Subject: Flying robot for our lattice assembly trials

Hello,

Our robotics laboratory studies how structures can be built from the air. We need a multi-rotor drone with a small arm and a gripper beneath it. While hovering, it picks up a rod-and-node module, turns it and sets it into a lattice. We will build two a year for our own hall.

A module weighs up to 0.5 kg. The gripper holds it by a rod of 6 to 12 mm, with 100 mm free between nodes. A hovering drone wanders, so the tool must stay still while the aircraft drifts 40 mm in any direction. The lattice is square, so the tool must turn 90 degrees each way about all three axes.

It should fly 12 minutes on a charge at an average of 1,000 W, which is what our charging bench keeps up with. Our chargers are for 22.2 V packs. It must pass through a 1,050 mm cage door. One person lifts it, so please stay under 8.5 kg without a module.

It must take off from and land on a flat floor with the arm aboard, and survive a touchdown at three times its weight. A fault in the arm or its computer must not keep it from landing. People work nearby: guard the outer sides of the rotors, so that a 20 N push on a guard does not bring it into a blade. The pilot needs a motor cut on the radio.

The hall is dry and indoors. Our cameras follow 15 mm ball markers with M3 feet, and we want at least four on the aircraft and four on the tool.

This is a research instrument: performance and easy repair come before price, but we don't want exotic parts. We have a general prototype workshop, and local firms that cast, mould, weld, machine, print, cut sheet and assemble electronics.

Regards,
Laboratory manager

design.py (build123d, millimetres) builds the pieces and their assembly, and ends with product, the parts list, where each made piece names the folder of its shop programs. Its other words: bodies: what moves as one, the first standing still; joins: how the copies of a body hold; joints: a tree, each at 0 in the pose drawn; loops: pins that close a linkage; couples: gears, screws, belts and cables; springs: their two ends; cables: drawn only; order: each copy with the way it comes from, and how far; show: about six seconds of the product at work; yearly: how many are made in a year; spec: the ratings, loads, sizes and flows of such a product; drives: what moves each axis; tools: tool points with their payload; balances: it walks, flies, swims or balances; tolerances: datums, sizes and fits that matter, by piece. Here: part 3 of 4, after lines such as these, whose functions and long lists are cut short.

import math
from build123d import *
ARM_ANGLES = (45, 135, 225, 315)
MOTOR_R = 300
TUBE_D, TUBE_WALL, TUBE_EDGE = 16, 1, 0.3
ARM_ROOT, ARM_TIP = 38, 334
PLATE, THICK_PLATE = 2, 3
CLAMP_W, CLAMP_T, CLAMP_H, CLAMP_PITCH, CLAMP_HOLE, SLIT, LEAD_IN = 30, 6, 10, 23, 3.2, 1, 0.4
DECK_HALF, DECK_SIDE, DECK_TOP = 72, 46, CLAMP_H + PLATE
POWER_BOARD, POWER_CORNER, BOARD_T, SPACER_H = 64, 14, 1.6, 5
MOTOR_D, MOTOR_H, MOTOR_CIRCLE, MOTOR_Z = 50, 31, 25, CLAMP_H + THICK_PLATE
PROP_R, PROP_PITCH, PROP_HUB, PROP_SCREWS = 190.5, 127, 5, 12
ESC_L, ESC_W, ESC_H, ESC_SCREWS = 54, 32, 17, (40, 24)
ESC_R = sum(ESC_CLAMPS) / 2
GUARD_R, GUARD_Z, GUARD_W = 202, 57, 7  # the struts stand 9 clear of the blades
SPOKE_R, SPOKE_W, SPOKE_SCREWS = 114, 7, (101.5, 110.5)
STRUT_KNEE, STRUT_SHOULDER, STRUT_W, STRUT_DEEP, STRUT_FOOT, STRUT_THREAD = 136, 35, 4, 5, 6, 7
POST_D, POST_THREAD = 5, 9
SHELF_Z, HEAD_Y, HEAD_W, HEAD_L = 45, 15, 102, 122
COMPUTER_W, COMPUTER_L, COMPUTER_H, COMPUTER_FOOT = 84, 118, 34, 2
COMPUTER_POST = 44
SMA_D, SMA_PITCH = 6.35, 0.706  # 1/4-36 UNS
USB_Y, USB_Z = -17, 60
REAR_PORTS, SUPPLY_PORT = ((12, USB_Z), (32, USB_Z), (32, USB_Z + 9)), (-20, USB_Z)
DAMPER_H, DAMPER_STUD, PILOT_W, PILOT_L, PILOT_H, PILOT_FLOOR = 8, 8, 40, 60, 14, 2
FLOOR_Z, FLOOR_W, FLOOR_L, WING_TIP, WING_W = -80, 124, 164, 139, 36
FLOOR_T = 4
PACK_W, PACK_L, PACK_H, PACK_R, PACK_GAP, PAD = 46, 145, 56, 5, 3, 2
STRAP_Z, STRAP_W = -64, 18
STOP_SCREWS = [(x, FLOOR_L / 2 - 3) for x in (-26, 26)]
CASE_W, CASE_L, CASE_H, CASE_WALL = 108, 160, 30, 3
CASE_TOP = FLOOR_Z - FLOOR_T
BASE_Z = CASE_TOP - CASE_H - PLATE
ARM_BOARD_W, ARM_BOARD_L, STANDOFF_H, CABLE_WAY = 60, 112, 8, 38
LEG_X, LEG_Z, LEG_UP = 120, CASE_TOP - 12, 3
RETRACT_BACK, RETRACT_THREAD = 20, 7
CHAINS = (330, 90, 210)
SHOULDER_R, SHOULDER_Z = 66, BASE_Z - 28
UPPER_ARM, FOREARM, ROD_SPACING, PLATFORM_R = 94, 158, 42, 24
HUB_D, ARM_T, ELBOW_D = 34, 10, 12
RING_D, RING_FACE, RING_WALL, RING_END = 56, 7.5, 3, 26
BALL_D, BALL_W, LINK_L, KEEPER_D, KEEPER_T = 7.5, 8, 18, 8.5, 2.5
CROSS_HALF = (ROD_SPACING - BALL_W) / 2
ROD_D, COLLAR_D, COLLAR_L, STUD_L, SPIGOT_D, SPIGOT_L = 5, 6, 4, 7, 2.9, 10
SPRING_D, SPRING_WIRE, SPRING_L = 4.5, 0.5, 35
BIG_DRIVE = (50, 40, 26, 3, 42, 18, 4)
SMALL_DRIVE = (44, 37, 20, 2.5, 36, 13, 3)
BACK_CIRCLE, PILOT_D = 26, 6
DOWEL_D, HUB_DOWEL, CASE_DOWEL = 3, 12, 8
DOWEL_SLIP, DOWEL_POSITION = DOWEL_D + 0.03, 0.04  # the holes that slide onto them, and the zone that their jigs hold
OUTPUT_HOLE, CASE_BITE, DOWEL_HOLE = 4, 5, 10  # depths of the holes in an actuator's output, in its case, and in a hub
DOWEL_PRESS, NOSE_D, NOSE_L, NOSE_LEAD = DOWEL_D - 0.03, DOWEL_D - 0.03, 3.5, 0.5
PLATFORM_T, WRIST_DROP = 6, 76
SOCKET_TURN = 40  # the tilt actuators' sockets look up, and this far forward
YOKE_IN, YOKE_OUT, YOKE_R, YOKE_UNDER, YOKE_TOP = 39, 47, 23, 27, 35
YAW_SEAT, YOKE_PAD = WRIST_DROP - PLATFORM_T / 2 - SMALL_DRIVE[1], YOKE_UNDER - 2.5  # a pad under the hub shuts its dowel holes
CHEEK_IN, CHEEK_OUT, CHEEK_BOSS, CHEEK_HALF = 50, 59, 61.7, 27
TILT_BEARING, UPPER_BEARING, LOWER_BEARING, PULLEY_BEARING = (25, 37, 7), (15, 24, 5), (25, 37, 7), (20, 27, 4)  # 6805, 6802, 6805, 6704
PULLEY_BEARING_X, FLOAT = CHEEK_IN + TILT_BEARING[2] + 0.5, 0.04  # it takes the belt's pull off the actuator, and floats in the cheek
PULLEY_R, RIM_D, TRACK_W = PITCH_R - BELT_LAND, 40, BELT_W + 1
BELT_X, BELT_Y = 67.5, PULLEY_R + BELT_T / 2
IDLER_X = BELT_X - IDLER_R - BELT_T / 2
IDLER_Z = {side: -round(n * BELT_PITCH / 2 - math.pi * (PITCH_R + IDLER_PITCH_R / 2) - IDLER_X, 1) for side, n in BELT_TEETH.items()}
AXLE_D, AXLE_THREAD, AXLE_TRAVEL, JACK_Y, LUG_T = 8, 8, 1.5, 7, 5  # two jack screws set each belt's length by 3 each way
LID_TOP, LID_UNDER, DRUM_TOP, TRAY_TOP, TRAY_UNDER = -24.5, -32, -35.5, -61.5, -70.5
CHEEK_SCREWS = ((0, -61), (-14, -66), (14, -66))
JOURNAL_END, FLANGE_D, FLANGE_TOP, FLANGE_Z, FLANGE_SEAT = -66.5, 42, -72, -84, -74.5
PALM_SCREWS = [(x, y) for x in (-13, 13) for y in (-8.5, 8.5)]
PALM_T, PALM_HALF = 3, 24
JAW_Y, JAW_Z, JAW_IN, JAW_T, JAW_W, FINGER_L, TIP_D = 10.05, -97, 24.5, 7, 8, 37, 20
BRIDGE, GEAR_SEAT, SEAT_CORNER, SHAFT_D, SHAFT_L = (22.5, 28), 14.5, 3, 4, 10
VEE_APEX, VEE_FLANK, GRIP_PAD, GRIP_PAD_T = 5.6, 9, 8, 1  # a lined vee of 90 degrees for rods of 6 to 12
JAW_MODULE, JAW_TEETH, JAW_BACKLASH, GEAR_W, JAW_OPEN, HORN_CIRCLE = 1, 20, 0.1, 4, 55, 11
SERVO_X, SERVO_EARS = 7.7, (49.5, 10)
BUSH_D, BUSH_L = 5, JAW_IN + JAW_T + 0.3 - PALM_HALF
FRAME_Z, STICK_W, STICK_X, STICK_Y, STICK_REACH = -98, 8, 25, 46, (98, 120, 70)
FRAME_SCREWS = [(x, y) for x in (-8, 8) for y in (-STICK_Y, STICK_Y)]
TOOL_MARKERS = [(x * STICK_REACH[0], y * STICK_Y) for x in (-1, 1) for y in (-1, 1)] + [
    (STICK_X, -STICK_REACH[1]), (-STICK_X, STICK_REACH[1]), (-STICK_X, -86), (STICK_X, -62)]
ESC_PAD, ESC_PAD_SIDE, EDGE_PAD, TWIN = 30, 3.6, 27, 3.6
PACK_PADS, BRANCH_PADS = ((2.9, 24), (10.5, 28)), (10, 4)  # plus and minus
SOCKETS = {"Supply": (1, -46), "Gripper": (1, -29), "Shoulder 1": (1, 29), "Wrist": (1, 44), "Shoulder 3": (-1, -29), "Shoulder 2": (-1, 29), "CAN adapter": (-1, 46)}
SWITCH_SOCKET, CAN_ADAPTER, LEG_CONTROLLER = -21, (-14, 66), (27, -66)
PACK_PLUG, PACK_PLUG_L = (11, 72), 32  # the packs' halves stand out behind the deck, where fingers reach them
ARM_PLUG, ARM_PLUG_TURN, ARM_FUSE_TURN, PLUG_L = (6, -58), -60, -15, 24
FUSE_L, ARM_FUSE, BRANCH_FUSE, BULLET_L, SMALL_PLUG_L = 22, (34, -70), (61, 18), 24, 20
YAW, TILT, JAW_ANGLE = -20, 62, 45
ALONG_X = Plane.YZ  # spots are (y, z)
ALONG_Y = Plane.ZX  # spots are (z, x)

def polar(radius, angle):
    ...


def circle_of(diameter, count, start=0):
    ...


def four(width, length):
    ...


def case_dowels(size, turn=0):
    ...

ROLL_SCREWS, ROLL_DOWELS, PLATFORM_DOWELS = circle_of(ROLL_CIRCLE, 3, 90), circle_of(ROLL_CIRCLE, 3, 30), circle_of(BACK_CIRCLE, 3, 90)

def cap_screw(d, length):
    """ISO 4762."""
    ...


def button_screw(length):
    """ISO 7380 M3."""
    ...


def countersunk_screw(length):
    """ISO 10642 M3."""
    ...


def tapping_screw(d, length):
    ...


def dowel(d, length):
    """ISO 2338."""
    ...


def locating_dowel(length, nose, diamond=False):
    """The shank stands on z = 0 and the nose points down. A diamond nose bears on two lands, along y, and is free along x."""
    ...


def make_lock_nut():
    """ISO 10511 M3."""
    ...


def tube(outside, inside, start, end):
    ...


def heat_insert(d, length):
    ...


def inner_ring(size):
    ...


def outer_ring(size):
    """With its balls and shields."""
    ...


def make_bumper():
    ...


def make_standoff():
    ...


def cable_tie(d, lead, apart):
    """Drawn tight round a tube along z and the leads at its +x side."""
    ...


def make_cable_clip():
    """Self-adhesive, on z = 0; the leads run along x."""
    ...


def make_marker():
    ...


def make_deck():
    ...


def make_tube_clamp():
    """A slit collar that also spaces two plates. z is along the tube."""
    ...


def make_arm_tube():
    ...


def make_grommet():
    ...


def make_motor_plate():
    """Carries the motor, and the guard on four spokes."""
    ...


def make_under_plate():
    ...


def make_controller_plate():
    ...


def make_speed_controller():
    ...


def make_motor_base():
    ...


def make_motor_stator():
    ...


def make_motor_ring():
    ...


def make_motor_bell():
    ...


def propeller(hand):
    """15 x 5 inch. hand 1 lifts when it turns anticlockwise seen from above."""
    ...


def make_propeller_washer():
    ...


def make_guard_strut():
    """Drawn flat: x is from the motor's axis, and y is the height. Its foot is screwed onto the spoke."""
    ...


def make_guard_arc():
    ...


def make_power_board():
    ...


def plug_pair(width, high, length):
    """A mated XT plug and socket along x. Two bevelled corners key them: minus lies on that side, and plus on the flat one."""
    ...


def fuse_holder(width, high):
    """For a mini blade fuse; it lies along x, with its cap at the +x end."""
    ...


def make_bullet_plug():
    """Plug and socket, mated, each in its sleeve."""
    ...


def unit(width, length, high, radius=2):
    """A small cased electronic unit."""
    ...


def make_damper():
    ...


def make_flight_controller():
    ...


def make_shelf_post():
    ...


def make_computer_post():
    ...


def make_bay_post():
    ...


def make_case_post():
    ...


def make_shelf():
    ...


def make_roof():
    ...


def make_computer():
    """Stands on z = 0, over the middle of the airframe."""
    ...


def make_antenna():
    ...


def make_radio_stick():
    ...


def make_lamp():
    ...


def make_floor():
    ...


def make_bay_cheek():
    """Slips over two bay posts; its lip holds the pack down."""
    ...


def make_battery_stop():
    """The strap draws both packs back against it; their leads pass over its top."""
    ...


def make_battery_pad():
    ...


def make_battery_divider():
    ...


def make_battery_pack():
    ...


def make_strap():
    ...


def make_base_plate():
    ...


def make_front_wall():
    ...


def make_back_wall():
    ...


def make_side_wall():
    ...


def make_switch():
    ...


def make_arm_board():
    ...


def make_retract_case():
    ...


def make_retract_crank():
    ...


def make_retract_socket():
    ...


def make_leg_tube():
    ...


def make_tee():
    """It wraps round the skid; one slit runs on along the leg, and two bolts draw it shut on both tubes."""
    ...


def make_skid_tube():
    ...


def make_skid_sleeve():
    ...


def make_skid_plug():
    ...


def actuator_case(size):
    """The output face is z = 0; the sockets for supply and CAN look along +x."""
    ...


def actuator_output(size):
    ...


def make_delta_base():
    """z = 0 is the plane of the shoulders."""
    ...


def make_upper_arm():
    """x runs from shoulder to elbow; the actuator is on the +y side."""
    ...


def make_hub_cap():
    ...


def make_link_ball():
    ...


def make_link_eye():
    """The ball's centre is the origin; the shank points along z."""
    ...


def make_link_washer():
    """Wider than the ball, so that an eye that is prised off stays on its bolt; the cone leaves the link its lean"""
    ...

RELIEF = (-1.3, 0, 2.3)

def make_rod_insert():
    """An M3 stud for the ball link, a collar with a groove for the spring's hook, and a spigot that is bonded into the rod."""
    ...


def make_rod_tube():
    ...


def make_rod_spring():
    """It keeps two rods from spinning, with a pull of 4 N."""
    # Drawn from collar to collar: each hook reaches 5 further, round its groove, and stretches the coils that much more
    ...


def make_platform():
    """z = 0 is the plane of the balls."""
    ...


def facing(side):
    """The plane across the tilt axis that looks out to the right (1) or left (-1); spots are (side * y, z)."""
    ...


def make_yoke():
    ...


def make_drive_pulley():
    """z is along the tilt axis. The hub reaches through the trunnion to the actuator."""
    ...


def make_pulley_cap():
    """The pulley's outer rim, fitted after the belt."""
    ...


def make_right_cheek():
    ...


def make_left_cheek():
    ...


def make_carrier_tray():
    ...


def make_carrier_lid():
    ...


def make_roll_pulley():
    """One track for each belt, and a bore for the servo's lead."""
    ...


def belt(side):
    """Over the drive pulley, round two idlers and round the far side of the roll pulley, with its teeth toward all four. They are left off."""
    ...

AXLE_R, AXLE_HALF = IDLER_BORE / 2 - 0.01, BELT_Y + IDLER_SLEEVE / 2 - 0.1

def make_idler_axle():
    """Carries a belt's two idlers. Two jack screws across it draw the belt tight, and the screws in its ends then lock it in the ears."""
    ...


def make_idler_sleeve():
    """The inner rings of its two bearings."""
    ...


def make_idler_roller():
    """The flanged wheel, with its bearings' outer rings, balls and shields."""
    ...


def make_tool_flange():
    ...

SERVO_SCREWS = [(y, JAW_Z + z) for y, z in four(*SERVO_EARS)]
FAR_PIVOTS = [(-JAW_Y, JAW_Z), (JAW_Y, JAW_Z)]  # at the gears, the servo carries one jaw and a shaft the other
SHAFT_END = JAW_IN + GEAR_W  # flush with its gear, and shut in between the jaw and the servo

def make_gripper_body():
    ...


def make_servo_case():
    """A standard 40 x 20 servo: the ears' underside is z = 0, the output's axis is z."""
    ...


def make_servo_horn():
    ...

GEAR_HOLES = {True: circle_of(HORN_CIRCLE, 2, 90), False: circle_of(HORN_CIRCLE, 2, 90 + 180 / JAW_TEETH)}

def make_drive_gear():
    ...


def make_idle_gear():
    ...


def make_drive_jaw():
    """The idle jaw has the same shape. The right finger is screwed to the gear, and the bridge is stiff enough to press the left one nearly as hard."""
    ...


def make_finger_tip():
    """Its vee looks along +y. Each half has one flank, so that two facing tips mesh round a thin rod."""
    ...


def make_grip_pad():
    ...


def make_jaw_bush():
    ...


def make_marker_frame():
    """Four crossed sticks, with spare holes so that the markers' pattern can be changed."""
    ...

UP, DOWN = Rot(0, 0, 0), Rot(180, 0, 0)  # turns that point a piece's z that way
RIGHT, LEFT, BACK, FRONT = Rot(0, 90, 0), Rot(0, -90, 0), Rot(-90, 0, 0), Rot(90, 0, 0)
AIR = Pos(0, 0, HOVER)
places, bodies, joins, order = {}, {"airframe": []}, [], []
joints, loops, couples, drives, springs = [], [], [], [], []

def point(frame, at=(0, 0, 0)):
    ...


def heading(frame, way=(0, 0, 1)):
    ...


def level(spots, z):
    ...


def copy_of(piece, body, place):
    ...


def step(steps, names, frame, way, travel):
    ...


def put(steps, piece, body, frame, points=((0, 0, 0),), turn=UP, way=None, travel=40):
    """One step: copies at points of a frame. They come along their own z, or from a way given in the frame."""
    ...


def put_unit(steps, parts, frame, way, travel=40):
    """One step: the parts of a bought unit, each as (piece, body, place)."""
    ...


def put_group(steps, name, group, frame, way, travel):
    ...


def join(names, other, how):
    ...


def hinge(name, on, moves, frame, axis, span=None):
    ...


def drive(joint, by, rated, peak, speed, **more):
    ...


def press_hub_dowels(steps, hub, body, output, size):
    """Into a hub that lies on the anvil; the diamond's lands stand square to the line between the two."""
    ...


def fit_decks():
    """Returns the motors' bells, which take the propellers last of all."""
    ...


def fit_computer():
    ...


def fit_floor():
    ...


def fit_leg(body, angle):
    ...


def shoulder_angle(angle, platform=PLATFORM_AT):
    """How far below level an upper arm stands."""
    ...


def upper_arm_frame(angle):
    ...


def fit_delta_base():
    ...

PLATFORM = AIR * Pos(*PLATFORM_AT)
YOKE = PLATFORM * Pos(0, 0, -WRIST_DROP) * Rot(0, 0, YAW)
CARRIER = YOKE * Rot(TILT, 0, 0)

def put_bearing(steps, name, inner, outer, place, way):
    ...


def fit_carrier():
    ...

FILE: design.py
def fit_gripper(steps):
    flange_steps, under = [], FLANGE_Z - PALM_T
    (flange,) = put(flange_steps, "Tool flange", "tool", CARRIER)
    join(put(flange_steps, "Insert M3", "tool", CARRIER, level(PALM_SCREWS, FLANGE_Z), DOWN), flange, "press")
    put_group(steps, "tool flange", flange_steps, CARRIER, (0, 0, -1), 30)
    put(steps, "Wrist screw, thread lock", "tool", CARRIER, level(ROLL_SCREWS, FLANGE_SEAT), DOWN)

    body_steps = []
    (body,) = put(body_steps, "Gripper body", "tool", CARRIER)
    pivots = [(-PALM_HALF, y, z) for y, z in FAR_PIVOTS]
    join(put(body_steps, "Short insert M3", "tool", CARRIER, pivots, LEFT), body, "press")
    put_group(steps, "gripper body", body_steps, CARRIER, (0, 0, -1), 30)
    put(steps, "Palm screw, thread lock", "tool", CARRIER, level(PALM_SCREWS, under), DOWN)

    jaws = {end: CARRIER * Pos(0, end * JAW_Y, JAW_Z) * Rot(end * JAW_ANGLE, 0, 0) for end in (-1, 1)}
    names = {-1: "drive jaw", 1: "idle jaw"}
    lying = Plane((SERVO_X, 0, 0), x_dir=(0, -1, 0), z_dir=(1, 0, 0)).location
    servo = put_unit(steps, [("Servo case", "tool", CARRIER * Pos(0, -JAW_Y, JAW_Z) * lying), ("Servo horn", names[-1], jaws[-1] * lying)], CARRIER, (0, 0, -1))
    put(steps, "Ear screw", "tool", CARRIER, [(SERVO_X + 2.5, y, z) for y, z in SERVO_SCREWS], RIGHT, travel=30)
    gear_screws = [(JAW_IN + JAW_T, y, z) for y, z in circle_of(HORN_CIRCLE, 2, 90)]
    (drive_gear,) = put(steps, "Drive gear", names[-1], jaws[-1], [(JAW_IN, 0, 0)], ALONG_X.location, travel=25)
    idle, fingers = [], {}
    (idle_gear,) = put(idle, "Idle gear", names[1], jaws[1], [(JAW_IN, 0, 0)], ALONG_X.location * Rot(0, 0, -180 / JAW_TEETH))
    join(put(idle, "Gear shaft", names[1], jaws[1], [(SHAFT_END - SHAFT_L, 0, 0)], RIGHT, (-1, 0, 0), 15), idle_gear, "press")  # on a flat anvil
    put_group(steps, "idle gear", idle, CARRIER, (1, 0, 0), 25)
    for end, piece, screw in ((-1, "Drive jaw", "Face screw, thread lock"), (1, "Idle jaw", "Gear screw, thread lock")):
        (fingers[end],) = put(steps, piece, names[end], jaws[end], [(0, JAW_W / 2, 0)], FRONT, (0, 0, -1))
        put(steps, screw, names[end], jaws[end], gear_screws, RIGHT)
    put(steps, "Jaw bush", "tool", CARRIER, pivots, LEFT)
    put(steps, "Pivot screw, thread lock", "tool", CARRIER, [(x - BUSH_L - 0.8, y, z) for x, y, z in pivots], LEFT)

    frame = []
    put(frame, "Marker frame", "tool", CARRIER, [(0, 0, FRAME_Z - THICK_PLATE)])
    put(frame, "Marker", "tool", CARRIER, level(TOOL_MARKERS, FRAME_Z))
    put(frame, "Marker screw, nylon patch", "tool", CARRIER, level(TOOL_MARKERS, FRAME_Z - THICK_PLATE), DOWN)
    put_group(steps, "marker frame", frame, CARRIER, (0, 0, -1), 60)
    put(steps, "Tapping screw 2.2", "tool", CARRIER, level(FRAME_SCREWS, FRAME_Z - THICK_PLATE), DOWN)
    for end in (-1, 1):
        for side in (-1, 1):
            tip = jaws[end] * Pos(side * (JAW_IN + JAW_T / 2), 0, -FINGER_L) * Rot(0, 0, 90 + 90 * end)
            (name,) = put(steps, "Finger tip", names[end], tip, way=(0, 0, -1))
            join([name], fingers[end], "glue")
            for half in (-1, 1):
                y, z = polar(VEE_FLANK - GRIP_PAD / 2, half * 45)
                flank = Plane((half * (GRIP_PAD / 2 + 0.3), VEE_APEX + y, z), x_dir=(1, 0, 0), z_dir=(0, 1, -half))
                join(put(steps, "Grip pad", names[end], tip * flank.location, travel=12), name, "glue")
    hinge("grip", "tool", names[-1], jaws[-1], (-1, 0, 0), [-JAW_ANGLE, JAW_OPEN - JAW_ANGLE])
    hinge("idle jaw", "tool", names[1], jaws[1], (-1, 0, 0))
    couples.append({"follows": "idle jaw", "drive": "grip", "ratio": -1, "between": [idle_gear, drive_gear]})
    drive("grip", servo, 1, 3.2, 375)


def fit_wrist():
    steps, aside, (*_, face_circle, out_circle, count) = [], [], SMALL_DRIVE
    seat, screws = YAW_SEAT, circle_of(out_circle, count, 90)
    (yoke,) = put(steps, "Yoke", "yoke", YOKE)
    yaw_case = PLATFORM * Pos(0, 0, seat - WRIST_DROP) * Rot(0, 0, CHAINS[2]) * DOWN
    yaw_output = YOKE * Pos(0, 0, seat) * Rot(0, 180, 0)
    press_hub_dowels(steps, yoke, "yoke", yaw_output, SMALL_DRIVE)
    yaw = put_unit(aside, [("Wrist actuator case", "platform", yaw_case), ("Wrist actuator output", "yoke", yaw_output)], AIR, (0, 0, 1))
    join(put(aside, "Case dowel", "platform", PLATFORM, level(PLATFORM_DOWELS, -PLATFORM_T / 2 - CASE_BITE)), yaw[0], "press")  # the case's rim stands on a ring anvil
    put_group(steps, "yaw actuator", aside, AIR, (0, 0, 1), 40)
    put(steps, "Wrist screw, thread lock", "yoke", YOKE, level(screws, seat - 8), DOWN, travel=60)
    put(steps, "Platform", "platform", PLATFORM)
    put(steps, "Face screw, thread lock", "platform", PLATFORM, level(circle_of(BACK_CIRCLE, 3, 30), PLATFORM_T / 2))
    hinge("yaw", "platform", "yoke", YOKE, (0, 0, 1), [-90 - YAW, 90 - YAW])
    # Where the marker sticks face the rods, the controller stops the tilt at 60 with the platform 100 below the shoulders, and 1 degree later
    # for each 4 lower, so at 90 from 220 down. Parked for landing, with the tool rolled 90, the sticks lie clear of them.
    hinge("tilt", "yoke", "carrier", YOKE, (1, 0, 0), [-90 - TILT, 90 - TILT])
    hinge("roll", "carrier", "tool", CARRIER * Pos(0, 0, TRAY_TOP), (0, 0, 1), [-90, 90])
    drive("yaw", yaw, 2, 6, 360)

    sides, bearings = {1: "right", -1: "left"}, {}
    for (side, name), (joint, other) in zip(sides.items(), (("tilt", "roll"), ("roll", "tilt"))):
        fixed, moving = YOKE * facing(side).location, CARRIER * facing(side).location
        case, aside = fixed * Pos(0, 0, YOKE_IN) * Rot(0, 0, 90 + side * SOCKET_TURN), []
        motor = put_unit(aside, [("Wrist actuator case", "yoke", case), ("Wrist actuator output", f"{name} pulley", moving * Pos(0, 0, YOKE_IN))], AIR, (0, 0, -1))
        join(put(aside, "Case dowel", "yoke", case, level(case_dowels(SMALL_DRIVE), -CASE_BITE)), motor[0], "press")
        steps.append({"group": f"{name} actuator", "steps": aside})
        steps.append({"put": [f"@{name} actuator"], "path": [[3.5 * v for v in heading(fixed, (0, 0, -1))], [0, 0, -60]]})
        drive(joint, motor, 2, 4, 360, **{"with": other})
        put(steps, "Wrist screw, thread lock", "yoke", fixed, level(circle_of(face_circle, 4, 45 + side * SOCKET_TURN), YOKE_OUT))
        bearings[side] = put_bearing(steps, "Tilt bearing", "yoke", "carrier", fixed * Pos(0, 0, CHEEK_IN), (0, 0, 1))
        join(bearings[side][:1], yoke, "press")

    carrier, roll_pulley = fit_carrier()
    put_group(steps, "carrier", carrier, CARRIER, (0, 0, -1), 50)
    for side, name in sides.items():
        half, out, body = CARRIER * Rot(0, 0, 90 - 90 * side), CARRIER * facing(side).location, f"{name} pulley"
        join(bearings[side][1:], put(steps, f"{name.capitalize()} cheek", "carrier", half, way=(1, 0, 0))[0], "press")
        put(steps, "Hub screw, thread lock", "carrier", out, level(CHEEK_SCREWS, CHEEK_IN + 7))
        hub = []
        (pulley,) = put(hub, "Drive pulley", body, out)
        press_hub_dowels(hub, pulley, body, out * Pos(0, 0, YOKE_IN), SMALL_DRIVE)
        join(put_bearing(hub, "Pulley bearing", body, "carrier", out * Pos(0, 0, PULLEY_BEARING_X), (0, 0, -1))[:1], pulley, "press")
        put_group(steps, body, hub, out, (0, 0, 1), 45)
        put(steps, "Pulley screw, thread lock", body, out, level(screws, YOKE_IN + 26))
        axle, rollers = half * Pos(IDLER_X, 0, IDLER_Z[side]), []
        put(rollers, "Idler axle", "carrier", axle, turn=ALONG_Y.location * Rot(0, 0, 90))
        for number, (way, turn) in enumerate(((-1, FRONT), (1, BACK)), 1):
            seat, idler = axle * Pos(0, way * BELT_Y, 0) * turn, f"{name} idler {number}"
            put_unit(rollers, [("Idler sleeve", "carrier", seat), ("Idler roller", idler, seat)], seat, (0, 0, 1), 15)
            hinge(idler, "carrier", idler, seat, (0, 0, 1))
        put_group(steps, f"{name} idlers", rollers, half, (1, 0, 0), 40)
        put(steps, "Jack screw, nylon patch", "carrier", axle, [(0, y, -AXLE_D / 2 - AXLE_TRAVEL - LUG_T) for y in (-JACK_Y, JACK_Y)], DOWN)
        for way, turn in ((-1, FRONT), (1, BACK)):
            put(steps, "Idler screw, thread lock", "carrier", axle, [(0, way * CHEEK_HALF, 0)], turn)
        put(steps, "Pulley cap", body, out, [(0, 0, BELT_X + TRACK_W / 2)])
        put(steps, "Tapping screw 2.2", body, out, [(0, 0, BELT_X + TRACK_W / 2 + 1)])
        hinge(body, "carrier", body, out * Pos(0, 0, YOKE_IN), (0, 0, 1))
        couples.append({"follows": body, "drive": "roll", "ratio": -1, "between": [pulley, roll_pulley], "belt": f"{name.capitalize()} belt-1"})
    fit_gripper(steps)
    put_group(order, "wrist", steps, AIR, (0, 0, -1), 100)


def rod_frame(angle, side):
    """From the elbow's ball to the platform's; x is the axis of the links' eyes."""
    start, end = (upper_arm_frame(angle) * Pos(UPPER_ARM, side * ROD_SPACING / 2, 0)).position, (PLATFORM * Rot(0, 0, angle) * Pos(PLATFORM_R, side * ROD_SPACING / 2, 0)).position
    along, across = (end - start).normalized(), Vector(*polar(1, angle + 90))
    return Plane(start, across - along * across.dot(along), along).location


def fit_forearms(number, angle):
    arm, chain = f"upper arm {number}", AIR * Rot(0, 0, angle)
    pins = ((arm, upper_arm_frame(angle) * Pos(UPPER_ARM, 0, 0)), ("platform", PLATFORM * Rot(0, 0, angle) * Pos(PLATFORM_R, 0, 0)))
    rods = {side: (f"forearm {number}{letter}", rod_frame(angle, side)) for side, letter in ((-1, "a"), (1, "b"))}
    for side, (body, rod) in rods.items():
        steps = []
        (pipe,) = put(steps, "Rod tube", body, rod, [(0, 0, LINK_L + COLLAR_L)])
        for end, (holder, pin) in zip((rod, rod * Pos(0, 0, FOREARM) * DOWN), pins):
            join(put(steps, "Rod insert", body, end, [(0, 0, LINK_L)], way=(0, 0, -1)), pipe, "glue")
            put_unit(steps, [("Link eye", body, end), ("Link ball", holder, pin * Pos(0, side * ROD_SPACING / 2, 0) * BACK)], end, (0, 0, -1))
        put_group(order, body, steps, chain, (1, 0, 0), 50)
        lower = rod * Pos(0, 0, FOREARM)
        joints.append({"name": f"elbow {body[-2:]}", "type": "ball", "on": arm, "moves": body, "at": point(rod), "axis": heading(rod)})
        if (number, side) == (1, -1):
            joints.append({"name": "platform", "type": "ball", "on": body, "moves": "platform", "at": point(lower), "axis": heading(rod)})
        else:
            loops.append({"between": [body, "platform"], "type": "ball", "at": point(lower), "axis": heading(rod)})
    for holder, pin in pins:
        put(order, "Link washer", holder, pin, [(0, -CROSS_HALF - BALL_W, 0)], FRONT, travel=10)
        put(order, "Cross bolt", holder, pin, [(0, -CROSS_HALF - BALL_W - KEEPER_T, 0)], FRONT, travel=65)
        put(order, "Link washer", holder, pin, [(0, CROSS_HALF + BALL_W, 0)], BACK, travel=10)
        put(order, "Lock nut", holder, pin, [(0, CROSS_HALF + BALL_W + KEEPER_T, 0)], BACK, travel=10)
    for along in (LINK_L + COLLAR_L / 2, FOREARM - LINK_L - COLLAR_L / 2):
        start = Pos(point(rods[-1][1], (0, 0, along))) * Rot(0, 0, angle) * BACK * Pos(0, 0, (ROD_SPACING - SPRING_L) / 2)
        (spring,) = step(order, [copy_of("Rod spring", rods[-1][0], start)], chain, (1, 0, 0), 60)
        springs.append({"copy": spring, "from": [rods[-1][0], point(start)], "to": [rods[1][0], point(start, (0, 0, SPRING_L))]})

def fit_batteries():
    packs = put(order, "Battery pack", "airframe", AIR, [(side * (PACK_GAP + PACK_W) / 2, 0, FLOOR_Z + PAD) for side in (-1, 1)], way=(0, -1, 0), travel=170)
    strap = copy_of("Battery strap", "airframe", AIR * Pos(0, 0, STRAP_Z))
    order.append({"put": [strap], "in_place": "wound"})
    for held in packs + ["Bay cheek-1", "Bay cheek-2", "Battery stop-1"]:
        join([strap], held, "tie")  # drawn tight and closed on its own hooks


def fit_propellers(bells):
    for number, bell in enumerate(bells, 1):
        put(order, "Propeller, anticlockwise" if number % 2 else "Propeller, clockwise", f"rotor {number}", bell, [(0, 0, MOTOR_H)], travel=8)
        put(order, "Propeller washer", f"rotor {number}", bell, [(0, 0, MOTOR_H + PROP_HUB)])
        put(order, "Propeller screw, thread lock", f"rotor {number}", bell, level(circle_of(PROP_SCREWS, 2, 90), MOTOR_H + PROP_HUB + 1.5))


motor_bells = fit_decks()
fit_computer()
fit_floor()
fit_leg("right leg", 0)
fit_leg("left leg", 180)
fit_delta_base()
fit_wrist()
for chain_number, chain_angle in enumerate(CHAINS, 1):
    fit_forearms(chain_number, chain_angle)
fit_batteries()

# ---------------------------------------------------------------- cables
# Short leads are soldered into the power board, and each ends in a plug; the small keyed plugs at the boards' and units' sockets are left off
PACK_D, ESC_D, WRIST_D, BRANCH_D, SERVO_D = 5, 3.5, 2.2, 2, 1.3  # 10, 14, 18, 20 and 22 AWG
BUS_D, USB_D, RETRACT_D, SIGNAL_D = 4, 3, 2.2, 1.6  # the bus has two cores of 20 AWG and a twisted pair
RED = "#8c1c18"
PAD_Z = SPACER_H + BOARD_T - CLAMP_H  # top of the power board
ARM_BOARD_Z = BASE_Z + PLATE + STANDOFF_H
cables = []


def lead(d, colour, *runs):
    """A cable through corner points that are rounded to four diameters; each run is (body, frame, corners)."""
    owners, corners = zip(*[(body, (frame * Pos(*at)).position) for body, frame, spots in runs for at in spots])
    legs = [b - a for a, b in zip(corners, corners[1:])]
    cut = [0] + [4 * d * math.tan(math.radians(a.get_angle(b)) / 2) for a, b in zip(legs, legs[1:])] + [0]
    room = [min(1, leg.length / (cut[k] + cut[k + 1] + 0.001)) for k, leg in enumerate(legs)]
    cut = [length * min(room[max(k - 1, 0):k + 1]) for k, length in enumerate(cut)]
    through = []
    for k, leg in enumerate(legs):
        way = leg.normalized()
        for body, at in ((owners[k], corners[k] + way * cut[k]), (owners[k + 1], corners[k + 1] - way * cut[k + 1])):
            if not through or math.dist(through[-1][1], tuple(at)) > 0.5:
                through.append([body, [round(v, 2) for v in at], [round(v, 3) for v in way]])
    cables.append({"d": d, "finish": f"{colour} rubber", "through": through})


def fixed_lead(d, colour, corners, frame=AIR):
    lead(d, colour, ("airframe", frame, corners))


def wire_rotor_arm(angle):
    """Supply and signal run through the tube and turn back at its tip; unplugged there, they let the arm be drawn out of its root clamps."""
    arm, end, z = AIR * Rot(0, 0, angle), ESC_R + ESC_L / 2, DECK_TOP + 7
    for side, colour in ((1, RED), (-1, "black")):
        low, turn = PAD_Z + ESC_D / 2, ARM_TIP + 13
        plug = MOTOR_R - BULLET_L / 2
        fixed_lead(ESC_D, colour, [(ESC_PAD, side * ESC_PAD_SIDE, low), (ARM_ROOT + 6, side * 2, low), (turn, side * 2, low), (turn, side * 26, low), (plug + BULLET_L, side * 26, low)], arm)
        put(order, "Bullet plug", "airframe", arm, [(plug, side * 26, low)], RIGHT, (0, side, 0), 20)
        fixed_lead(ESC_D, colour, [(plug, side * 26, low), (280, side * 26, low), (254, side * 12, z), (end, side * 12, z)], arm)
    fixed_lead(SIGNAL_D, "black", [(ESC_PAD, 0, PAD_Z + 0.8), (ARM_ROOT - 4, 0, PAD_Z + 0.8), (ARM_ROOT + 6, 0, 3), (ARM_TIP + 8, 0, 3), (ARM_TIP + 8, -19, 3), (268, -19, 3), (256, -19, z + 4), (end - 1, -12, z + 4)], arm)
    for y in (-4, 0, 4):  # phases
        fixed_lead(ESC_D, "#e2743c", [(end, y, z), (248, y, z), (258, 1.6 * y, z + 5), (268, y, z), (MOTOR_R - 24.2, y, z)], arm)


def wire_airframe():
    for angle in ARM_ANGLES:
        wire_rotor_arm(angle)
    back, pad, plug_z = PACK_PLUG[1] + PACK_PLUG_L / 2, PAD_Z + PACK_D / 2, 5 - CLAMP_H
    for side in (-1, 1):
        for pin, (pad_x, pad_y), colour in zip((-5.5, 5.5), PACK_PADS, (RED, "black")):
            x, out = side * (PACK_PLUG[0] + pin), side * (19.5 + pin)
            fixed_lead(PACK_D, colour, [(out, PACK_L / 2 - 1, -38), (out, back + 17, -38), (x, back + 17, plug_z), (x, back, plug_z)])
            fixed_lead(PACK_D, colour, [(x, back - PACK_PLUG_L, plug_z), (x, 48, plug_z), (side * pad_x, 37, pad), (side * pad_x, pad_y, pad)])

    # The computer and the flight controller.
    socket, rear, shelf = DECK_TOP + DAMPER_H + 6, HEAD_Y + COMPUTER_L / 2 - 2, SHELF_Z - 8
    (plus, minus), z, (x, y) = BRANCH_PADS, PAD_Z + BRANCH_D / 2, BRANCH_FUSE
    for side in (-1, 1):  # the computer's fuse, and the legs'
        fixed_lead(BRANCH_D, RED, [(EDGE_PAD, side * plus, z), (35, side * plus, z), (43, side * y, -6), (x - FUSE_L / 2, side * y, -6)])
    fixed_lead(BRANCH_D, RED, [(x - FUSE_L / 2, y, 2), (36, y, 2), (36, 6, 2), (46, 6, 2), (46, 6, shelf), (46, 49, shelf), (28, 49, shelf)])
    fixed_lead(BRANCH_D, "black", [(EDGE_PAD, minus, z), (49, minus - 1, z), (49, minus - 1, shelf), (49, 52, shelf), (28, 52, shelf)])
    fixed_lead(USB_D, "black", [(SUPPLY_PORT[0], 73, shelf), (SUPPLY_PORT[0], 86, shelf), (SUPPLY_PORT[0], 86, USB_Z), (SUPPLY_PORT[0], rear, USB_Z)])
    fixed_lead(USB_D, "black", [(12, PILOT_L / 2 - 1.5, socket - 1), (12, 86, socket - 1), (12, 86, USB_Z), (12, rear, USB_Z)])
    fixed_lead(USB_D, "#b9b9bd", [(1.5 - PILOT_W / 2, 0, socket), (-47, 0, socket), (-47, 0, PAD_Z + 2.2), (-POWER_BOARD / 2 + 1, 0, PAD_Z + 2.2)])
    fixed_lead(SIGNAL_D, "black", [(0, PILOT_L / 2 - 1.5, socket), (0, 35, socket), (0, 44, DECK_TOP + 4.5), (0, 50, DECK_TOP + 4.5)])
    fixed_lead(1.3, "#b9b9bd", [(12, 1.5 - PILOT_L / 2, socket), (12, -35, socket), (12, -34, SHELF_Z - 1.5), (6, -34, SHELF_Z - 1.5)])

    # Telemetry from the front right controller, tied along its arm; the right controllers' service leads hang free.
    arm, top = AIR * Rot(0, 0, ARM_ANGLES[3]), (TUBE_D + SIGNAL_D) / 2
    lead(SIGNAL_D, "#77777a", ("airframe", AIR, [(0, 1.5 - PILOT_L / 2, socket), (0, -44, socket)]),
         ("airframe", arm, [(70, 0, 20), (88, 0, 17), (98, 0, top), (160, 0, top), (172, 0, 18), (ESC_R - ESC_L / 2, 0, 18)]))
    ties = [copy_of("Arm tie", "airframe", arm * Pos(r, 0, 0) * LEFT) for r in (112, 132, 152)]
    join(ties, "Arm tube-4", "tie")
    for angle in (ARM_ANGLES[0], ARM_ANGLES[3]):
        arm = AIR * Rot(0, 0, angle)
        fixed_lead(SIGNAL_D, "black", [(232, ESC_W / 2, 17), (232, 25, 17), (252, 22, 5), (252, 22, -4)], arm)
        put(order, "Service plug", "airframe", arm, [(252, 22, -4)], DOWN)
    return ties


def socket_of(name):
    """The side, and the mouth of one of the arm board's sockets."""
    side, y = SOCKETS[name]
    return side, (side * ARM_BOARD_W / 2, y, ARM_BOARD_Z + BOARD_T + 4)


def under_the_board(name, lane, drop, k=0):
    """From a socket, round the standoff, in under the board and down into the delta base."""
    side, (x, y, z) = socket_of(name)
    turn, low = side * (CASE_W / 2 - CASE_WALL - 2), ARM_BOARD_Z - 4
    return [(x, y, z + k), (turn, y, z + k), (turn, lane, low + k), (drop[0] + k, lane, low + k), (drop[0] + k, drop[1], SHOULDER_Z + 8)]


def wire_bay():
    """The arm's supply, switch and data leads."""
    middle, pad, level_z = CASE_TOP - CASE_H / 2, PAD_Z + ESC_D / 2, 4 - CLAMP_H
    plug, (_, (x, y, z)) = AIR * Pos(*ARM_PLUG, level_z) * Rot(0, 0, ARM_PLUG_TURN), socket_of("Supply")
    fuse = AIR * Pos(*ARM_FUSE, level_z) * Rot(0, 0, ARM_FUSE_TURN)
    for side, colour in ((1, RED), (-1, "black")):
        lead(ESC_D, colour, ("airframe", AIR, [(side * TWIN, -EDGE_PAD, pad), (side * TWIN - 2, -34, pad)]), ("airframe", plug, [(-PLUG_L / 2 - 7, side * TWIN, 0), (-PLUG_L / 2, side * TWIN, 0)]))
    lead(ESC_D, RED, ("airframe", plug, [(PLUG_L / 2, TWIN, 0)]), ("airframe", fuse, [(-FUSE_L / 2, 0, 0)]))
    lead(ESC_D, RED, ("airframe", fuse, [(FUSE_L / 2, 0, 0), (FUSE_L / 2 + 10, 0, 0)]), ("airframe", AIR, [(68, y - TWIN, -34), (68, y - TWIN, z), (x, y - TWIN, z)]))
    lead(ESC_D, "black", ("airframe", plug, [(PLUG_L / 2, -TWIN, 0), (PLUG_L / 2 + 12, -TWIN, 0)]),
         ("airframe", AIR, [(54, -83, level_z), (62, -72, -28), (72, y + TWIN, -38), (72, y + TWIN, z), (x, y + TWIN, z)]))

    edge, top = ARM_BOARD_L / 2, ARM_BOARD_Z + BOARD_T
    for k in (-1, 1):  # the rocker carries only the gate current of the board's switch
        fixed_lead(SERVO_D, RED, [(-2.4, 15 - CASE_L / 2, middle + 3.5 * k), (SWITCH_SOCKET + k, 14 - CASE_L / 2, middle + 3.5 * k), (SWITCH_SOCKET + k, -edge, top + 2.5)])
    rear, (x, low), (_, high), (can_x, can_y), can_z = HEAD_Y + COMPUTER_L / 2 - 2, *REAR_PORTS[1:], CAN_ADAPTER, BASE_Z + PLATE + 4.5
    fixed_lead(USB_D, "black", [(x, rear, low), (x, 90, low), (x, 90, middle - 3), (x - 2, can_y, can_z), (can_x + 18, can_y, can_z)])
    fixed_lead(USB_D, "black", [(x, rear, high), (x, 94, high), (x, 94, middle + 4), (0, 94, middle + 4), (0, edge + 14, top + 4), (0, edge, top + 4)])
    _, (x, y, z) = socket_of("CAN adapter")
    fixed_lead(RETRACT_D, "#b9b9bd", [(can_x - 18, can_y, can_z), (x - 16, can_y, can_z), (x - 16, y, z), (x, y, z)])


def wire_legs():
    """The legs have their own fuse, plug and controller, and take their order from the flight controller."""
    (x, y), (fuse_x, fuse_y), top, high = LEG_CONTROLLER, BRANCH_FUSE, BASE_Z + PLATE + 9, CASE_TOP - 4
    plug, half, z = AIR * Pos(74, -79, -15) * Rot(0, 0, 180), SMALL_PLUG_L / 2, PAD_Z + BRANCH_D / 2
    starts = {1: (RED, [(fuse_x - FUSE_L / 2, -fuse_y, 2), (36, -fuse_y, 2), (36, -8, 2)]), -1: ("black", [(EDGE_PAD, -BRANCH_PADS[1], z)])}
    put(order, "Leg supply plug", "airframe", plug, [(0, 0, -2.5)], way=(0, 0, -1), travel=20)
    for k, (colour, start) in starts.items():
        lead(BRANCH_D, colour, ("airframe", AIR, start + [(82 + k, -6 - 2 * k, k), (90 + k, -50, -15)]), ("airframe", plug, [(-half - 10, -2.5 * k, 0), (-half, -2.5 * k, 0)]))
        lead(BRANCH_D, colour, ("airframe", plug, [(half, -2.5 * k, 0), (half + 8, -2.5 * k, 0)]),
             ("airframe", AIR, [(60 + k, -68, -36), (62 + k, -55, -50), (62 + k, -55, high - 6 + k), (x + 10 + k, -55, high - 6 + k), (x + 10 + k, y + 4, top)]))
    socket = DECK_TOP + DAMPER_H + 6
    fixed_lead(SIGNAL_D, "black", [(-12, 1.5 - PILOT_L / 2, socket), (-9, -42, socket), (-9, -42, 5), (30, -78, 5), (50, -78, 5), (52, -79, -22), (61, -58, -50), (61, -58, high - 3), (x + 4, -58, high - 3), (x + 4, y + 4, top)])
    for side in (-1, 1):
        through = CASE_TOP - CASE_H / 2 - 3
        fixed_lead(RETRACT_D, "#4a3028", [(x - 8 + 3 * side, y + 4, top), (x - 8 + 3 * side, y + 4, high), (side * 34, -22, high), (side * 34, 0, high - 3), (side * 44, 0, through), (side * 62, 0, through),
                                          (side * 88, 0, LEG_Z + 6), (side * (LEG_X - RETRACT_BACK), 0, LEG_Z + 6)])


def wire_arm():
    """One bus cable to each shoulder; the wrist's own goes down the rear upper arm and forearm, and the servo's lead runs with it."""
    socket, back = SHOULDER_R - BIG_DRIVE[0] / 2 + 2.5, RING_FACE + RING_WALL + BIG_DRIVE[1] - 9.5
    for number, (angle, lane) in enumerate(zip(CHAINS, (4, 5, -9)), 1):
        lead(BUS_D, "black", ("airframe", AIR, under_the_board(f"Shoulder {number}", lane, polar(9, angle + 60))),
             ("airframe", AIR * Rot(0, 0, angle), [(*polar(47, 60), SHOULDER_Z + 6), (socket, back, SHOULDER_Z + 4)]))

    first, rod, third = AIR * Rot(0, 0, CHAINS[0]), rod_frame(CHAINS[1], -1), PLATFORM * Rot(0, 0, CHAINS[2])
    floor, yaw_z, groove = SMALL_DRIVE[0] / 2 - 2.5, -PLATFORM_T / 2 - 9.5, FLANGE_Z + 1.5
    sockets, rear, clip_at = YOKE * Rot(SOCKET_TURN, 0, 0), upper_arm_frame(CHAINS[1]), 36
    join(put(order, "Cable clip", "upper arm 2", rear, [(clip_at, -ARM_T / 2, 0)], FRONT, travel=10), "Upper arm-2", "glue")
    for k, colour in ((-1.1, RED), (1.1, "black")):  # supply; the bus's thin twisted pair runs with it and is left off
        beside = polar((ROD_D + WRIST_D) / 2, 180 + 16.5 * k)
        lead(WRIST_D, colour, ("airframe", AIR, under_the_board("Wrist", 11, (2, 8), k)), ("airframe", first, [(20 + k, 41, SHOULDER_Z + 8 + k)]),
             ("upper arm 2", rear, [(0, -14, k), (clip_at - 14, -7.1, k), (clip_at + 14, -7.1, k), (90, -42, k + 4)]),
             ("forearm 2a", rod, [(-26, -k, 18), (*beside, 36), (*beside, 124)]),
             ("platform", PLATFORM, [(41 + k, 26, 14), (42 + k, 18, -10 + k), (26, -14, -10 + k)]),
             ("platform", third, [(10, 32, -10 + k), (38, 28, -8 + k), (36, 4, yaw_z + k), (floor, 4, yaw_z + k)]))
        lead(WRIST_D, colour, ("platform", third, [(floor, -4 + k, yaw_z), (36, -4 + k, yaw_z), (56, -4 + k, 10), (70, k, -16), (53, 4 + k, -38)]),
             ("yoke", sockets, [(-11.5 + k, -4, 46), (-11.5 + k, -4, floor)]))
        lead(WRIST_D, colour, ("yoke", sockets, [(-11.5 - k, 4, floor), (-11.5 - k, 4, 30 + k), (11.5 + k, 4, 30 + k), (11.5 + k, 4, floor)]))
    # The servo's lead parts above the yoke; its plug passes through the roll pulley, so the carrier drops out for a change of belts.
    plug, half = third * Pos(60, 5, 4) * Rot(0, 15, 0), SMALL_PLUG_L / 2
    put(order, "Wrist plug", "platform", plug, [(0, 0, -2)], way=(1, 0, 0), travel=20)
    for k, colour in ((-SERVO_D, "#4a3028"), (0, "#b0281e"), (SERVO_D, "#e2743c")):
        lead(SERVO_D, colour, ("airframe", AIR, under_the_board("Gripper", -8, (2, -4), k)), ("airframe", first, [(23 + k, 40, SHOULDER_Z + 3)]),
             ("upper arm 2", rear, [(0, -16, k), (clip_at - 14, -8.9, k), (clip_at + 13, -8.9, k), (92, -45, k + 4)]),
             ("forearm 2a", rod, [(-30, k, 18), (-5.2, k, 36), (-5.2, k, 124)]),
             ("platform", PLATFORM, [(45 + k, 28, 14), (45 + k, 18, -14 + k), (28, -15, -14 + k)]),
             ("platform", third, [(10, 34, -14 + k), (40, 24, -9 + k), (40 + k, 8, -6)]), ("platform", plug, [(-half - 8, k, 0), (-half, k, 0)]))
        lead(SERVO_D, colour, ("platform", plug, [(half, k, 0), (half + 6, k, 0)]), ("platform", third, [(72, 5 + k, -18), (51, 9 + k, -37)]),
             ("yoke", sockets, [(k, -5, 46), (k, -5, 12)]),
             ("carrier", CARRIER, [(k, 0, -12), (k, 0, -30)]),
             ("tool", CARRIER, [(k, 0, groove), (k, -22, groove), (k - 12, -32, groove), (k - 12, -32, JAW_Z - 1), (k - 14, -20.2, JAW_Z - 1)]))
    ties = [copy_of("Rod tie", "forearm 2a", rod * Pos(0, 0, along) * Rot(0, 0, 180)) for along in (46, 80, 114)]
    join(ties, "Rod tube-3", "tie")
    return ties


wire_bay()
wire_legs()
order.append({"put": wire_airframe() + wire_arm(), "in_place": "tied"})
fit_propellers(motor_bells)


def pose(time, seconds, platform, yaw, tilt, roll, jaws, legs=0):
    move = {f"rotor {number}": (1 if number % 2 else -1) * round(720 * time) for number in range(1, 5)}
    move |= {f"shoulder {number}": round(shoulder_angle(angle, platform) - shoulder_angle(angle), 1) for number, angle in enumerate(CHAINS, 1)}
    move |= {"yaw": yaw - YAW, "tilt": tilt - TILT, "roll": roll, "grip": jaws - JAW_ANGLE, "right leg": legs, "left leg": legs}
    return {"move": move, "seconds": seconds, "steady": True}


def copies(piece, shape):
    return [place * shape for place in places[piece]]


if __name__ == "__main__":
    assembly = Compound(children=[
        *copies("Deck", make_deck()),  # Deck
        *copies("Tube clamp", make_tube_clamp()),  # Tube clamp
        *copies("Arm tube", make_arm_tube()),  # Arm tube
        *copies("Motor plate", make_motor_plate()),  # Motor plate
        *copies("Under plate", make_under_plate()),  # Under plate
        *copies("Controller plate", make_controller_plate()),  # Controller plate
        *copies("Guard strut", make_guard_strut()),  # Guard strut
        *copies("Guard arc", make_guard_arc()),  # Guard arc
        *copies("Shelf post", make_shelf_post()),  # Shelf post
        *copies("Computer post", make_computer_post()),  # Computer post
        *copies("Bay post", make_bay_post()),  # Bay post
        *copies("Case post", make_case_post()),  # Case post
        *copies("Shelf", make_shelf()),  # Shelf
        *copies("Roof", make_roof()),  # Roof
        *copies("Floor", make_floor()),  # Floor
        *copies("Base plate", make_base_plate()),  # Base plate
        *copies("Bay cheek", make_bay_cheek()),  # Bay cheek
        *copies("Battery stop", make_battery_stop()),  # Battery stop
        *copies("Battery pad", make_battery_pad()),  # Battery pad
        *copies("Battery divider", make_battery_divider()),  # Battery divider
        *copies("Front wall", make_front_wall()),  # Front wall
        *copies("Back wall", make_back_wall()),  # Back wall
        *copies("Side wall", make_side_wall()),  # Side wall
        *copies("Power board", make_power_board()),  # Power board
        *copies("Arm board", make_arm_board()),  # Arm board
        *copies("Leg tube", make_leg_tube()),  # Leg tube
        *copies("Tee", make_tee()),  # Tee
        *copies("Skid tube", make_skid_tube()),  # Skid tube
        *copies("Skid plug", make_skid_plug()),  # Skid plug
        *copies("Delta base", make_delta_base()),  # Delta base
        *copies("Upper arm", make_upper_arm()),  # Upper arm
        *copies("Hub cap", make_hub_cap()),  # Hub cap
        *copies("Rod tube", make_rod_tube()),  # Rod tube
        *copies("Rod insert", make_rod_insert()),  # Rod insert
        *copies("Rod spring", make_rod_spring()),  # Rod spring
        *copies("Platform", make_platform()),  # Platform
        *copies("Yoke", make_yoke()),  # Yoke
        *copies("Drive pulley", make_drive_pulley()),  # Drive pulley
        *copies("Pulley cap", make_pulley_cap()),  # Pulley cap
        *copies("Right cheek", make_right_cheek()),  # Right cheek
        *copies("Left cheek", make_left_cheek()),  # Left cheek
        *copies("Idler axle", make_idler_axle()),  # Idler axle
        *copies("Carrier tray", make_carrier_tray()),  # Carrier tray
        *copies("Carrier lid", make_carrier_lid()),  # Carrier lid
        *copies("Roll pulley", make_roll_pulley()),  # Roll pulley
        *copies("Tool flange", make_tool_flange()),  # Tool flange
        *copies("Gripper body", make_gripper_body()),  # Gripper body
        *copies("Drive jaw", make_drive_jaw()),  # Drive jaw
        *copies("Idle jaw", make_drive_jaw()),  # Idle jaw
        *copies("Drive gear", make_drive_gear()),  # Drive gear
        *copies("Idle gear", make_idle_gear()),  # Idle gear
        *copies("Finger tip", make_finger_tip()),  # Finger tip
        *copies("Grip pad", make_grip_pad()),  # Grip pad
        *copies("Jaw bush", make_jaw_bush()),  # Jaw bush
        *copies("Marker frame", make_marker_frame()),  # Marker frame
        *copies("Motor base", make_motor_base()),  # Motor base
        *copies("Motor stator", make_motor_stator()),  # Motor stator
        *copies("Motor magnet ring", make_motor_ring()),  # Motor magnet ring
        *copies("Motor bell", make_motor_bell()),  # Motor bell
        *copies("Propeller, anticlockwise", propeller(1)),  # Propeller, anticlockwise
        *copies("Propeller, clockwise", propeller(-1)),  # Propeller, clockwise
        *copies("Propeller washer", make_propeller_washer()),  # Propeller washer
        *copies("Speed controller", make_speed_controller()),  # Speed controller
        *copies("Flight controller", make_flight_controller()),  # Flight controller
        *copies("Damper", make_damper()),  # Damper
        *copies("Receiver", unit(36, 18, 9)),  # Receiver
        *copies("Computer", make_computer()),  # Computer
        *copies("Computer converter", unit(56, 30, 16)),  # Computer converter
        *copies("Antenna", make_antenna()),  # Antenna
        *copies("Radio stick", make_radio_stick()),  # Radio stick
        *copies("Status lamp", make_lamp()),  # Status lamp
        *copies("Marker", make_marker()),  # Marker
        *copies("Battery plug", plug_pair(21, 10, PACK_PLUG_L)),  # Battery plug
        *copies("Arm supply plug", plug_pair(16, 8, PLUG_L)),  # Arm supply plug
        *copies("Leg supply plug", plug_pair(10, 5.2, SMALL_PLUG_L)),  # Leg supply plug
        *copies("Bullet plug", make_bullet_plug()),  # Bullet plug
        *copies("Wrist plug", unit(SMALL_PLUG_L, 8, 4, 1)),  # Wrist plug
        *copies("Arm fuse", fuse_holder(10, 12)),  # Arm fuse
        *copies("Branch fuse", fuse_holder(10, 16)),  # Branch fuse
        *copies("Leg controller", unit(34, 18, 9)),  # Leg controller
        *copies("Battery pack", make_battery_pack()),  # Battery pack
        *copies("Battery strap", make_strap()),  # Battery strap
        *copies("Arm switch", make_switch()),  # Arm switch
        *copies("Grommet", make_grommet()),  # Grommet
        *copies("Service plug", unit(8, 5, 18, 1)),  # Service plug
        *copies("Arm tie", cable_tie(TUBE_D, SIGNAL_D, (TUBE_D + SIGNAL_D) / 2)),  # Arm tie
        *copies("Rod tie", cable_tie(ROD_D, 5, 3.6)),  # Rod tie
        *copies("Cable clip", make_cable_clip()),  # Cable clip
        *copies("CAN adapter", unit(36, 18, 9)),  # CAN adapter
        *copies("Retract case", make_retract_case()),  # Retract case
        *copies("Retract crank", make_retract_crank()),  # Retract crank
        *copies("Retract socket", make_retract_socket()),  # Retract socket
        *copies("Skid sleeve", make_skid_sleeve()),  # Skid sleeve
        *copies("Rubber pad", make_bumper()),  # Rubber pad
        *copies("Shoulder actuator case", actuator_case(BIG_DRIVE)),  # Shoulder actuator case
        *copies("Shoulder actuator output", actuator_output(BIG_DRIVE)),  # Shoulder actuator output
        *copies("Wrist actuator case", actuator_case(SMALL_DRIVE)),  # Wrist actuator case
        *copies("Wrist actuator output", actuator_output(SMALL_DRIVE)),  # Wrist actuator output
        *copies("Link eye", make_link_eye()),  # Link eye
        *copies("Link ball", make_link_ball()),  # Link ball
        *copies("Link washer", make_link_washer()),  # Link washer
        *copies("Right belt", belt(1)),  # Right belt
        *copies("Left belt", belt(-1)),  # Left belt
        *copies("Idler sleeve", make_idler_sleeve()),  # Idler sleeve
        *copies("Idler roller", make_idler_roller()),  # Idler roller
        *copies("Tilt bearing inner ring", inner_ring(TILT_BEARING)),  # Tilt bearing inner ring
        *copies("Tilt bearing outer ring", outer_ring(TILT_BEARING)),  # Tilt bearing outer ring
        *copies("Upper bearing inner ring", inner_ring(UPPER_BEARING)),  # Upper bearing inner ring
        *copies("Upper bearing outer ring", outer_ring(UPPER_BEARING)),  # Upper bearing outer ring
        *copies("Lower bearing inner ring", inner_ring(LOWER_BEARING)),  # Lower bearing inner ring
        *copies("Lower bearing outer ring", outer_ring(LOWER_BEARING)),  # Lower bearing outer ring
        *copies("Pulley bearing inner ring", inner_ring(PULLEY_BEARING)),  # Pulley bearing inner ring
        *copies("Pulley bearing outer ring", outer_ring(PULLEY_BEARING)),  # Pulley bearing outer ring
        *copies("Servo case", make_servo_case()),  # Servo case
        *copies("Servo horn", make_servo_horn()),  # Servo horn
        *copies("Clamp bolt", cap_screw(3, 30)),  # Clamp bolt
        *copies("Cross bolt", cap_screw(3, 60)),  # Cross bolt
        *copies("Pinch bolt", cap_screw(3, 14)),  # Pinch bolt
        *copies("Socket screw, thread lock", cap_screw(3, 10)),  # Socket screw, thread lock
        *copies("Hub screw, thread lock", cap_screw(3, 12)),  # Hub screw, thread lock
        *copies("Face screw, thread lock", cap_screw(2.5, 10)),  # Face screw, thread lock
        *copies("Wrist screw, thread lock", cap_screw(2.5, 12)),  # Wrist screw, thread lock
        *copies("Pulley screw, thread lock", cap_screw(2.5, 30)),  # Pulley screw, thread lock
        *copies("Short screw, thread lock", button_screw(6)),  # Short screw, thread lock
        *copies("Marker screw, nylon patch", button_screw(10)),  # Marker screw, nylon patch
        *copies("Gear screw, thread lock", cap_screw(2.5, 6)),  # Gear screw, thread lock
        *copies("Pivot screw, thread lock", button_screw(12)),  # Pivot screw, thread lock
        *copies("Mount screw, thread lock", button_screw(8)),  # Mount screw, thread lock
        *copies("Floor screw, thread lock", button_screw(10)),  # Floor screw, thread lock
        *copies("Propeller screw, thread lock", button_screw(10)),  # Propeller screw, thread lock
        *copies("Palm screw, thread lock", countersunk_screw(8)),  # Palm screw, thread lock
        *copies("Tapping screw 2.2", tapping_screw(2.2, 9.5)),  # Tapping screw 2.2
        *copies("Ear screw", tapping_screw(4.2, 9.5)),  # Ear screw
        *copies("Tapping screw 2.9", tapping_screw(2.9, 13)),  # Tapping screw 2.9
        *copies("Idler screw, thread lock", button_screw(10)),  # Idler screw, thread lock
        *copies("Jack screw, nylon patch", cap_screw(3, 16)),  # Jack screw, nylon patch
        *copies("Guard screw, thread lock", cap_screw(2, 8)),  # Guard screw, thread lock
        *copies("Hub dowel", dowel(DOWEL_D, HUB_DOWEL)),  # Hub dowel
        *copies("Round dowel", locating_dowel(HUB_DOWEL, NOSE_L)),  # Round dowel
        *copies("Diamond dowel", locating_dowel(HUB_DOWEL, NOSE_L, True)),  # Diamond dowel
        *copies("Case dowel", dowel(DOWEL_D, CASE_DOWEL)),  # Case dowel
        *copies("Gear shaft", dowel(SHAFT_D, SHAFT_L)),  # Gear shaft
        *copies("Lock nut", make_lock_nut()),  # Lock nut
        *copies("Insert M3", heat_insert(3, 5)),  # Insert M3
        *copies("Short insert M3", heat_insert(3, 4)),  # Short insert M3
        *copies("Insert M2.5", heat_insert(2.5, 4)),  # Insert M2.5
        *copies("Board spacer", tube(6, 3.2, 0, SPACER_H)),  # Board spacer
        *copies("Board standoff", make_standoff()),  # Board standoff
    ])


def made(material, finish, *names, **more):
    return {name: {"folder": name.lower().replace(" ", "_"), "material": material, "finish": finish, **more} for name in names}


def bought(what, material, finish, grams, threads=(), **more):
    return {"bought": what, "material": material, "finish": finish, "grams": grams, **({"threads": list(threads)} if threads else {}), **more}


def tapped(d, spots, start, end, male=False):
    pitch = {2.5: 0.45, 3: 0.5}[d]
    return [{"male": male, "d": d, "pitch": pitch, "from": [x, y, start], "to": [x, y, end]} for x, y in spots]


def actuator(name, what, size, grams):
    _, length, _, thread, face_circle, out_circle, count = size
    face = tapped(thread, circle_of(face_circle, 4, 45), 0, -6)
    back = tapped(thread, circle_of(BACK_CIRCLE, 3, 60), -length, 6 - length) if size == SMALL_DRIVE else []
    return {f"{name} case": bought(what, "aluminium", "black anodised", grams - 20, face + back),
            f"{name} output": bought(what, "steel", "steel", 20, tapped(thread, circle_of(out_circle, count, 90), 0, -6))}


def thread_between(d, pitch, start, end):
    return {"male": False, "d": d, "pitch": pitch, "from": list(start), "to": list(end)}


def sma(y, z, start, end, male):
    return {"male": male, "d": SMA_D, "pitch": SMA_PITCH, "from": [start, y, z], "to": [end, y, z]}


def post_pieces(lengths):
    ends = lambda length: tapped(3, [(0, 0)], 0, POST_THREAD) + tapped(3, [(0, 0)], length, length - POST_THREAD)
    return {name: made(ALLOY, "black anodised", name, threads=ends(length))[name] for name, length in lengths.items()}


def dowel_holes(face, axes):
    """The face that seats and the first two holes are the datums."""
    return {"datums": [point(UP, at) for at in (face, *axes[:2])], "features": [{"at": point(UP, at), "size": "H7", "position": DOWEL_POSITION} for at in axes]}


ALLOY, CENTRE = "aluminium 6061-T6", [(0, 0)]
MOTOR = "brushless outrunner motor 4314, 450 KV, 24 V, 38 A, 840 W, 36 N with 15 x 5"
RETRACT = "electric landing gear retract actuator for 16 mm tube, 7.4 V, gear motor, self-locking lead screw, end switches"
PACK = "lithium polymer battery pack 6S, 22.2 V, 6 Ah, 45 C, with balance lead, protection and thermistor"
LINK, IDLER = "ball link M3, 7.5 mm collared ball, tilts 32 degrees", "toothed idler pulley 3GT, 15 teeth, for belts up to 6 mm, flanged, on two ball bearings, 5 bore"
SERVO = "hobby servo standard 65 g, digital, 7.4 V, 270 deg, 3.2 N m, potentiometer, round horn with spigot, plug-in lead"
GRIP_POINT, ON_A_ROD = (0, 0, JAW_Z - FINGER_L), 4  # the jaws' angle on a rod of 8
GUARD = AIR * Rot(0, 0, ARM_ANGLES[0]) * Pos(MOTOR_R + GUARD_R, 0, GUARD_Z + PLATE / 2)
STRUT_THREADS = [thread_between(2, 0.4, (x, start, STRUT_W / 2), (x, end, STRUT_W / 2))
                 for x, start, end in [(r, MOTOR_Z, MOTOR_Z + STRUT_FOOT) for r in SPOKE_SCREWS] + [(GUARD_R, GUARD_Z, GUARD_Z - STRUT_THREAD)]]
AXLE_THREADS = tapped(3, CENTRE, AXLE_HALF, AXLE_HALF - AXLE_THREAD) + tapped(3, CENTRE, -AXLE_HALF, AXLE_THREAD - AXLE_HALF) + [
    thread_between(3, 0.5, (0, -AXLE_D / 2, z), (0, AXLE_D / 2, z)) for z in (-JACK_Y, JACK_Y)]

product = {
    "name": "Aerial manipulator: quadrotor drone with delta arm, wrist and gripper",
    "yearly": 2,
    "pieces": {
        **made("phenolic laminate", "#1c1c1e plastic", "Deck", "Under plate", "Controller plate", "Guard arc", "Shelf", "Roof", "Base plate", "Marker frame"),
        **made(ALLOY, "black anodised", "Motor plate", "Tube clamp", "Arm tube", "Leg tube", "Skid tube", "Rod tube"),
        **made(ALLOY, "black anodised", "Floor", threads=tapped(3, STOP_SCREWS, FLOOR_T, 0)),
        **made(ALLOY, "black anodised", "Guard strut", threads=STRUT_THREADS),
        **post_pieces({"Shelf post": SHELF_Z - DECK_TOP, "Computer post": COMPUTER_POST, "Bay post": -DECK_TOP - FLOOR_Z, "Case post": CASE_H}),
        **made(ALLOY, "red anodised", "Skid plug"),
        **made(ALLOY, "red anodised", "Drive jaw", "Idle jaw", folder="drive_jaw"),
        **made(ALLOY, "aluminium", "Rod insert", threads=tapped(3, CENTRE, RELIEF[0], -STUD_L, True)),
        **made("case-hardening steel 16MnCr5", "blackened steel", "Drive gear"),

        **made("case-hardening steel 16MnCr5", "blackened steel", "Idle gear", threads=tapped(2.5, GEAR_HOLES[False], 0, GEAR_W)),
        **made("brass C360", "brass", "Jaw bush"),
        **made("brass C360", "brass", "Idler axle", threads=AXLE_THREADS),
        **made("stainless steel 304", "stainless steel", "Rod spring"),
        **made("PA12", "#2a2b2e plastic", "Bay cheek", "Battery stop", "Tee", "Delta base"),
        **made("PA12", "#9a9a98 plastic", "Upper arm", "Hub cap"),
        **made("PA12", "#d9d7d2 plastic", "Platform", "Yoke", "Drive pulley", "Pulley cap", "Right cheek", "Left cheek", "Carrier tray", "Carrier lid", "Roll pulley", "Tool flange", "Finger tip"),
        **made("PA12", "#96201c plastic", "Gripper body"),
        **made("rubber", "black rubber", "Grip pad"),
        **made("acrylic", "clear", "Front wall", "Back wall", "Side wall"),
        **made("foam", "black foam", "Battery pad", "Battery divider"),
        **made("FR4", "green", "Power board", "Arm board"),
        "Motor base": bought(MOTOR, "aluminium", "aluminium", 38, tapped(3, circle_of(MOTOR_CIRCLE, 4, 45), 0, 5)),
        "Motor stator": bought(MOTOR, "copper on silicon steel", "copper", 95),
        "Motor magnet ring": bought(MOTOR, "steel", "blackened steel", 48),
        "Motor bell": bought(MOTOR, "aluminium", "aluminium", 22, tapped(3, circle_of(PROP_SCREWS, 2, 90), MOTOR_H, 26)),
        "Propeller, anticlockwise": bought("carbon propeller 15 x 5, anticlockwise", "carbon fibre", "#77777a plastic", 24),
        "Propeller, clockwise": bought("carbon propeller 15 x 5, clockwise", "carbon fibre", "#77777a plastic", 24),
        "Propeller washer": bought("propeller cover plate 20 mm, holes 12 apart", "aluminium", "aluminium", 1.2),
        "Speed controller": bought("brushless speed controller 60 A, 24 V, finned case", "aluminium", "#3c3e42 paint", 62, tapped(3, four(*ESC_SCREWS), 0, 6)),
        "Flight controller": bought("flight controller with inertial sensors and barometer, 5 V 2 W", "aluminium", "#7d8086 paint", 45),
        "Damper": bought("rubber damper 8 x 8, M3 male and female", "rubber", "black rubber", 1.2, tapped(3, CENTRE, DAMPER_H, DAMPER_H - 5) + tapped(3, CENTRE, 0, -DAMPER_STUD, True)),
        "Receiver": bought("radio control receiver 2.4 GHz, 5 V", "ABS", "black plastic", 9),
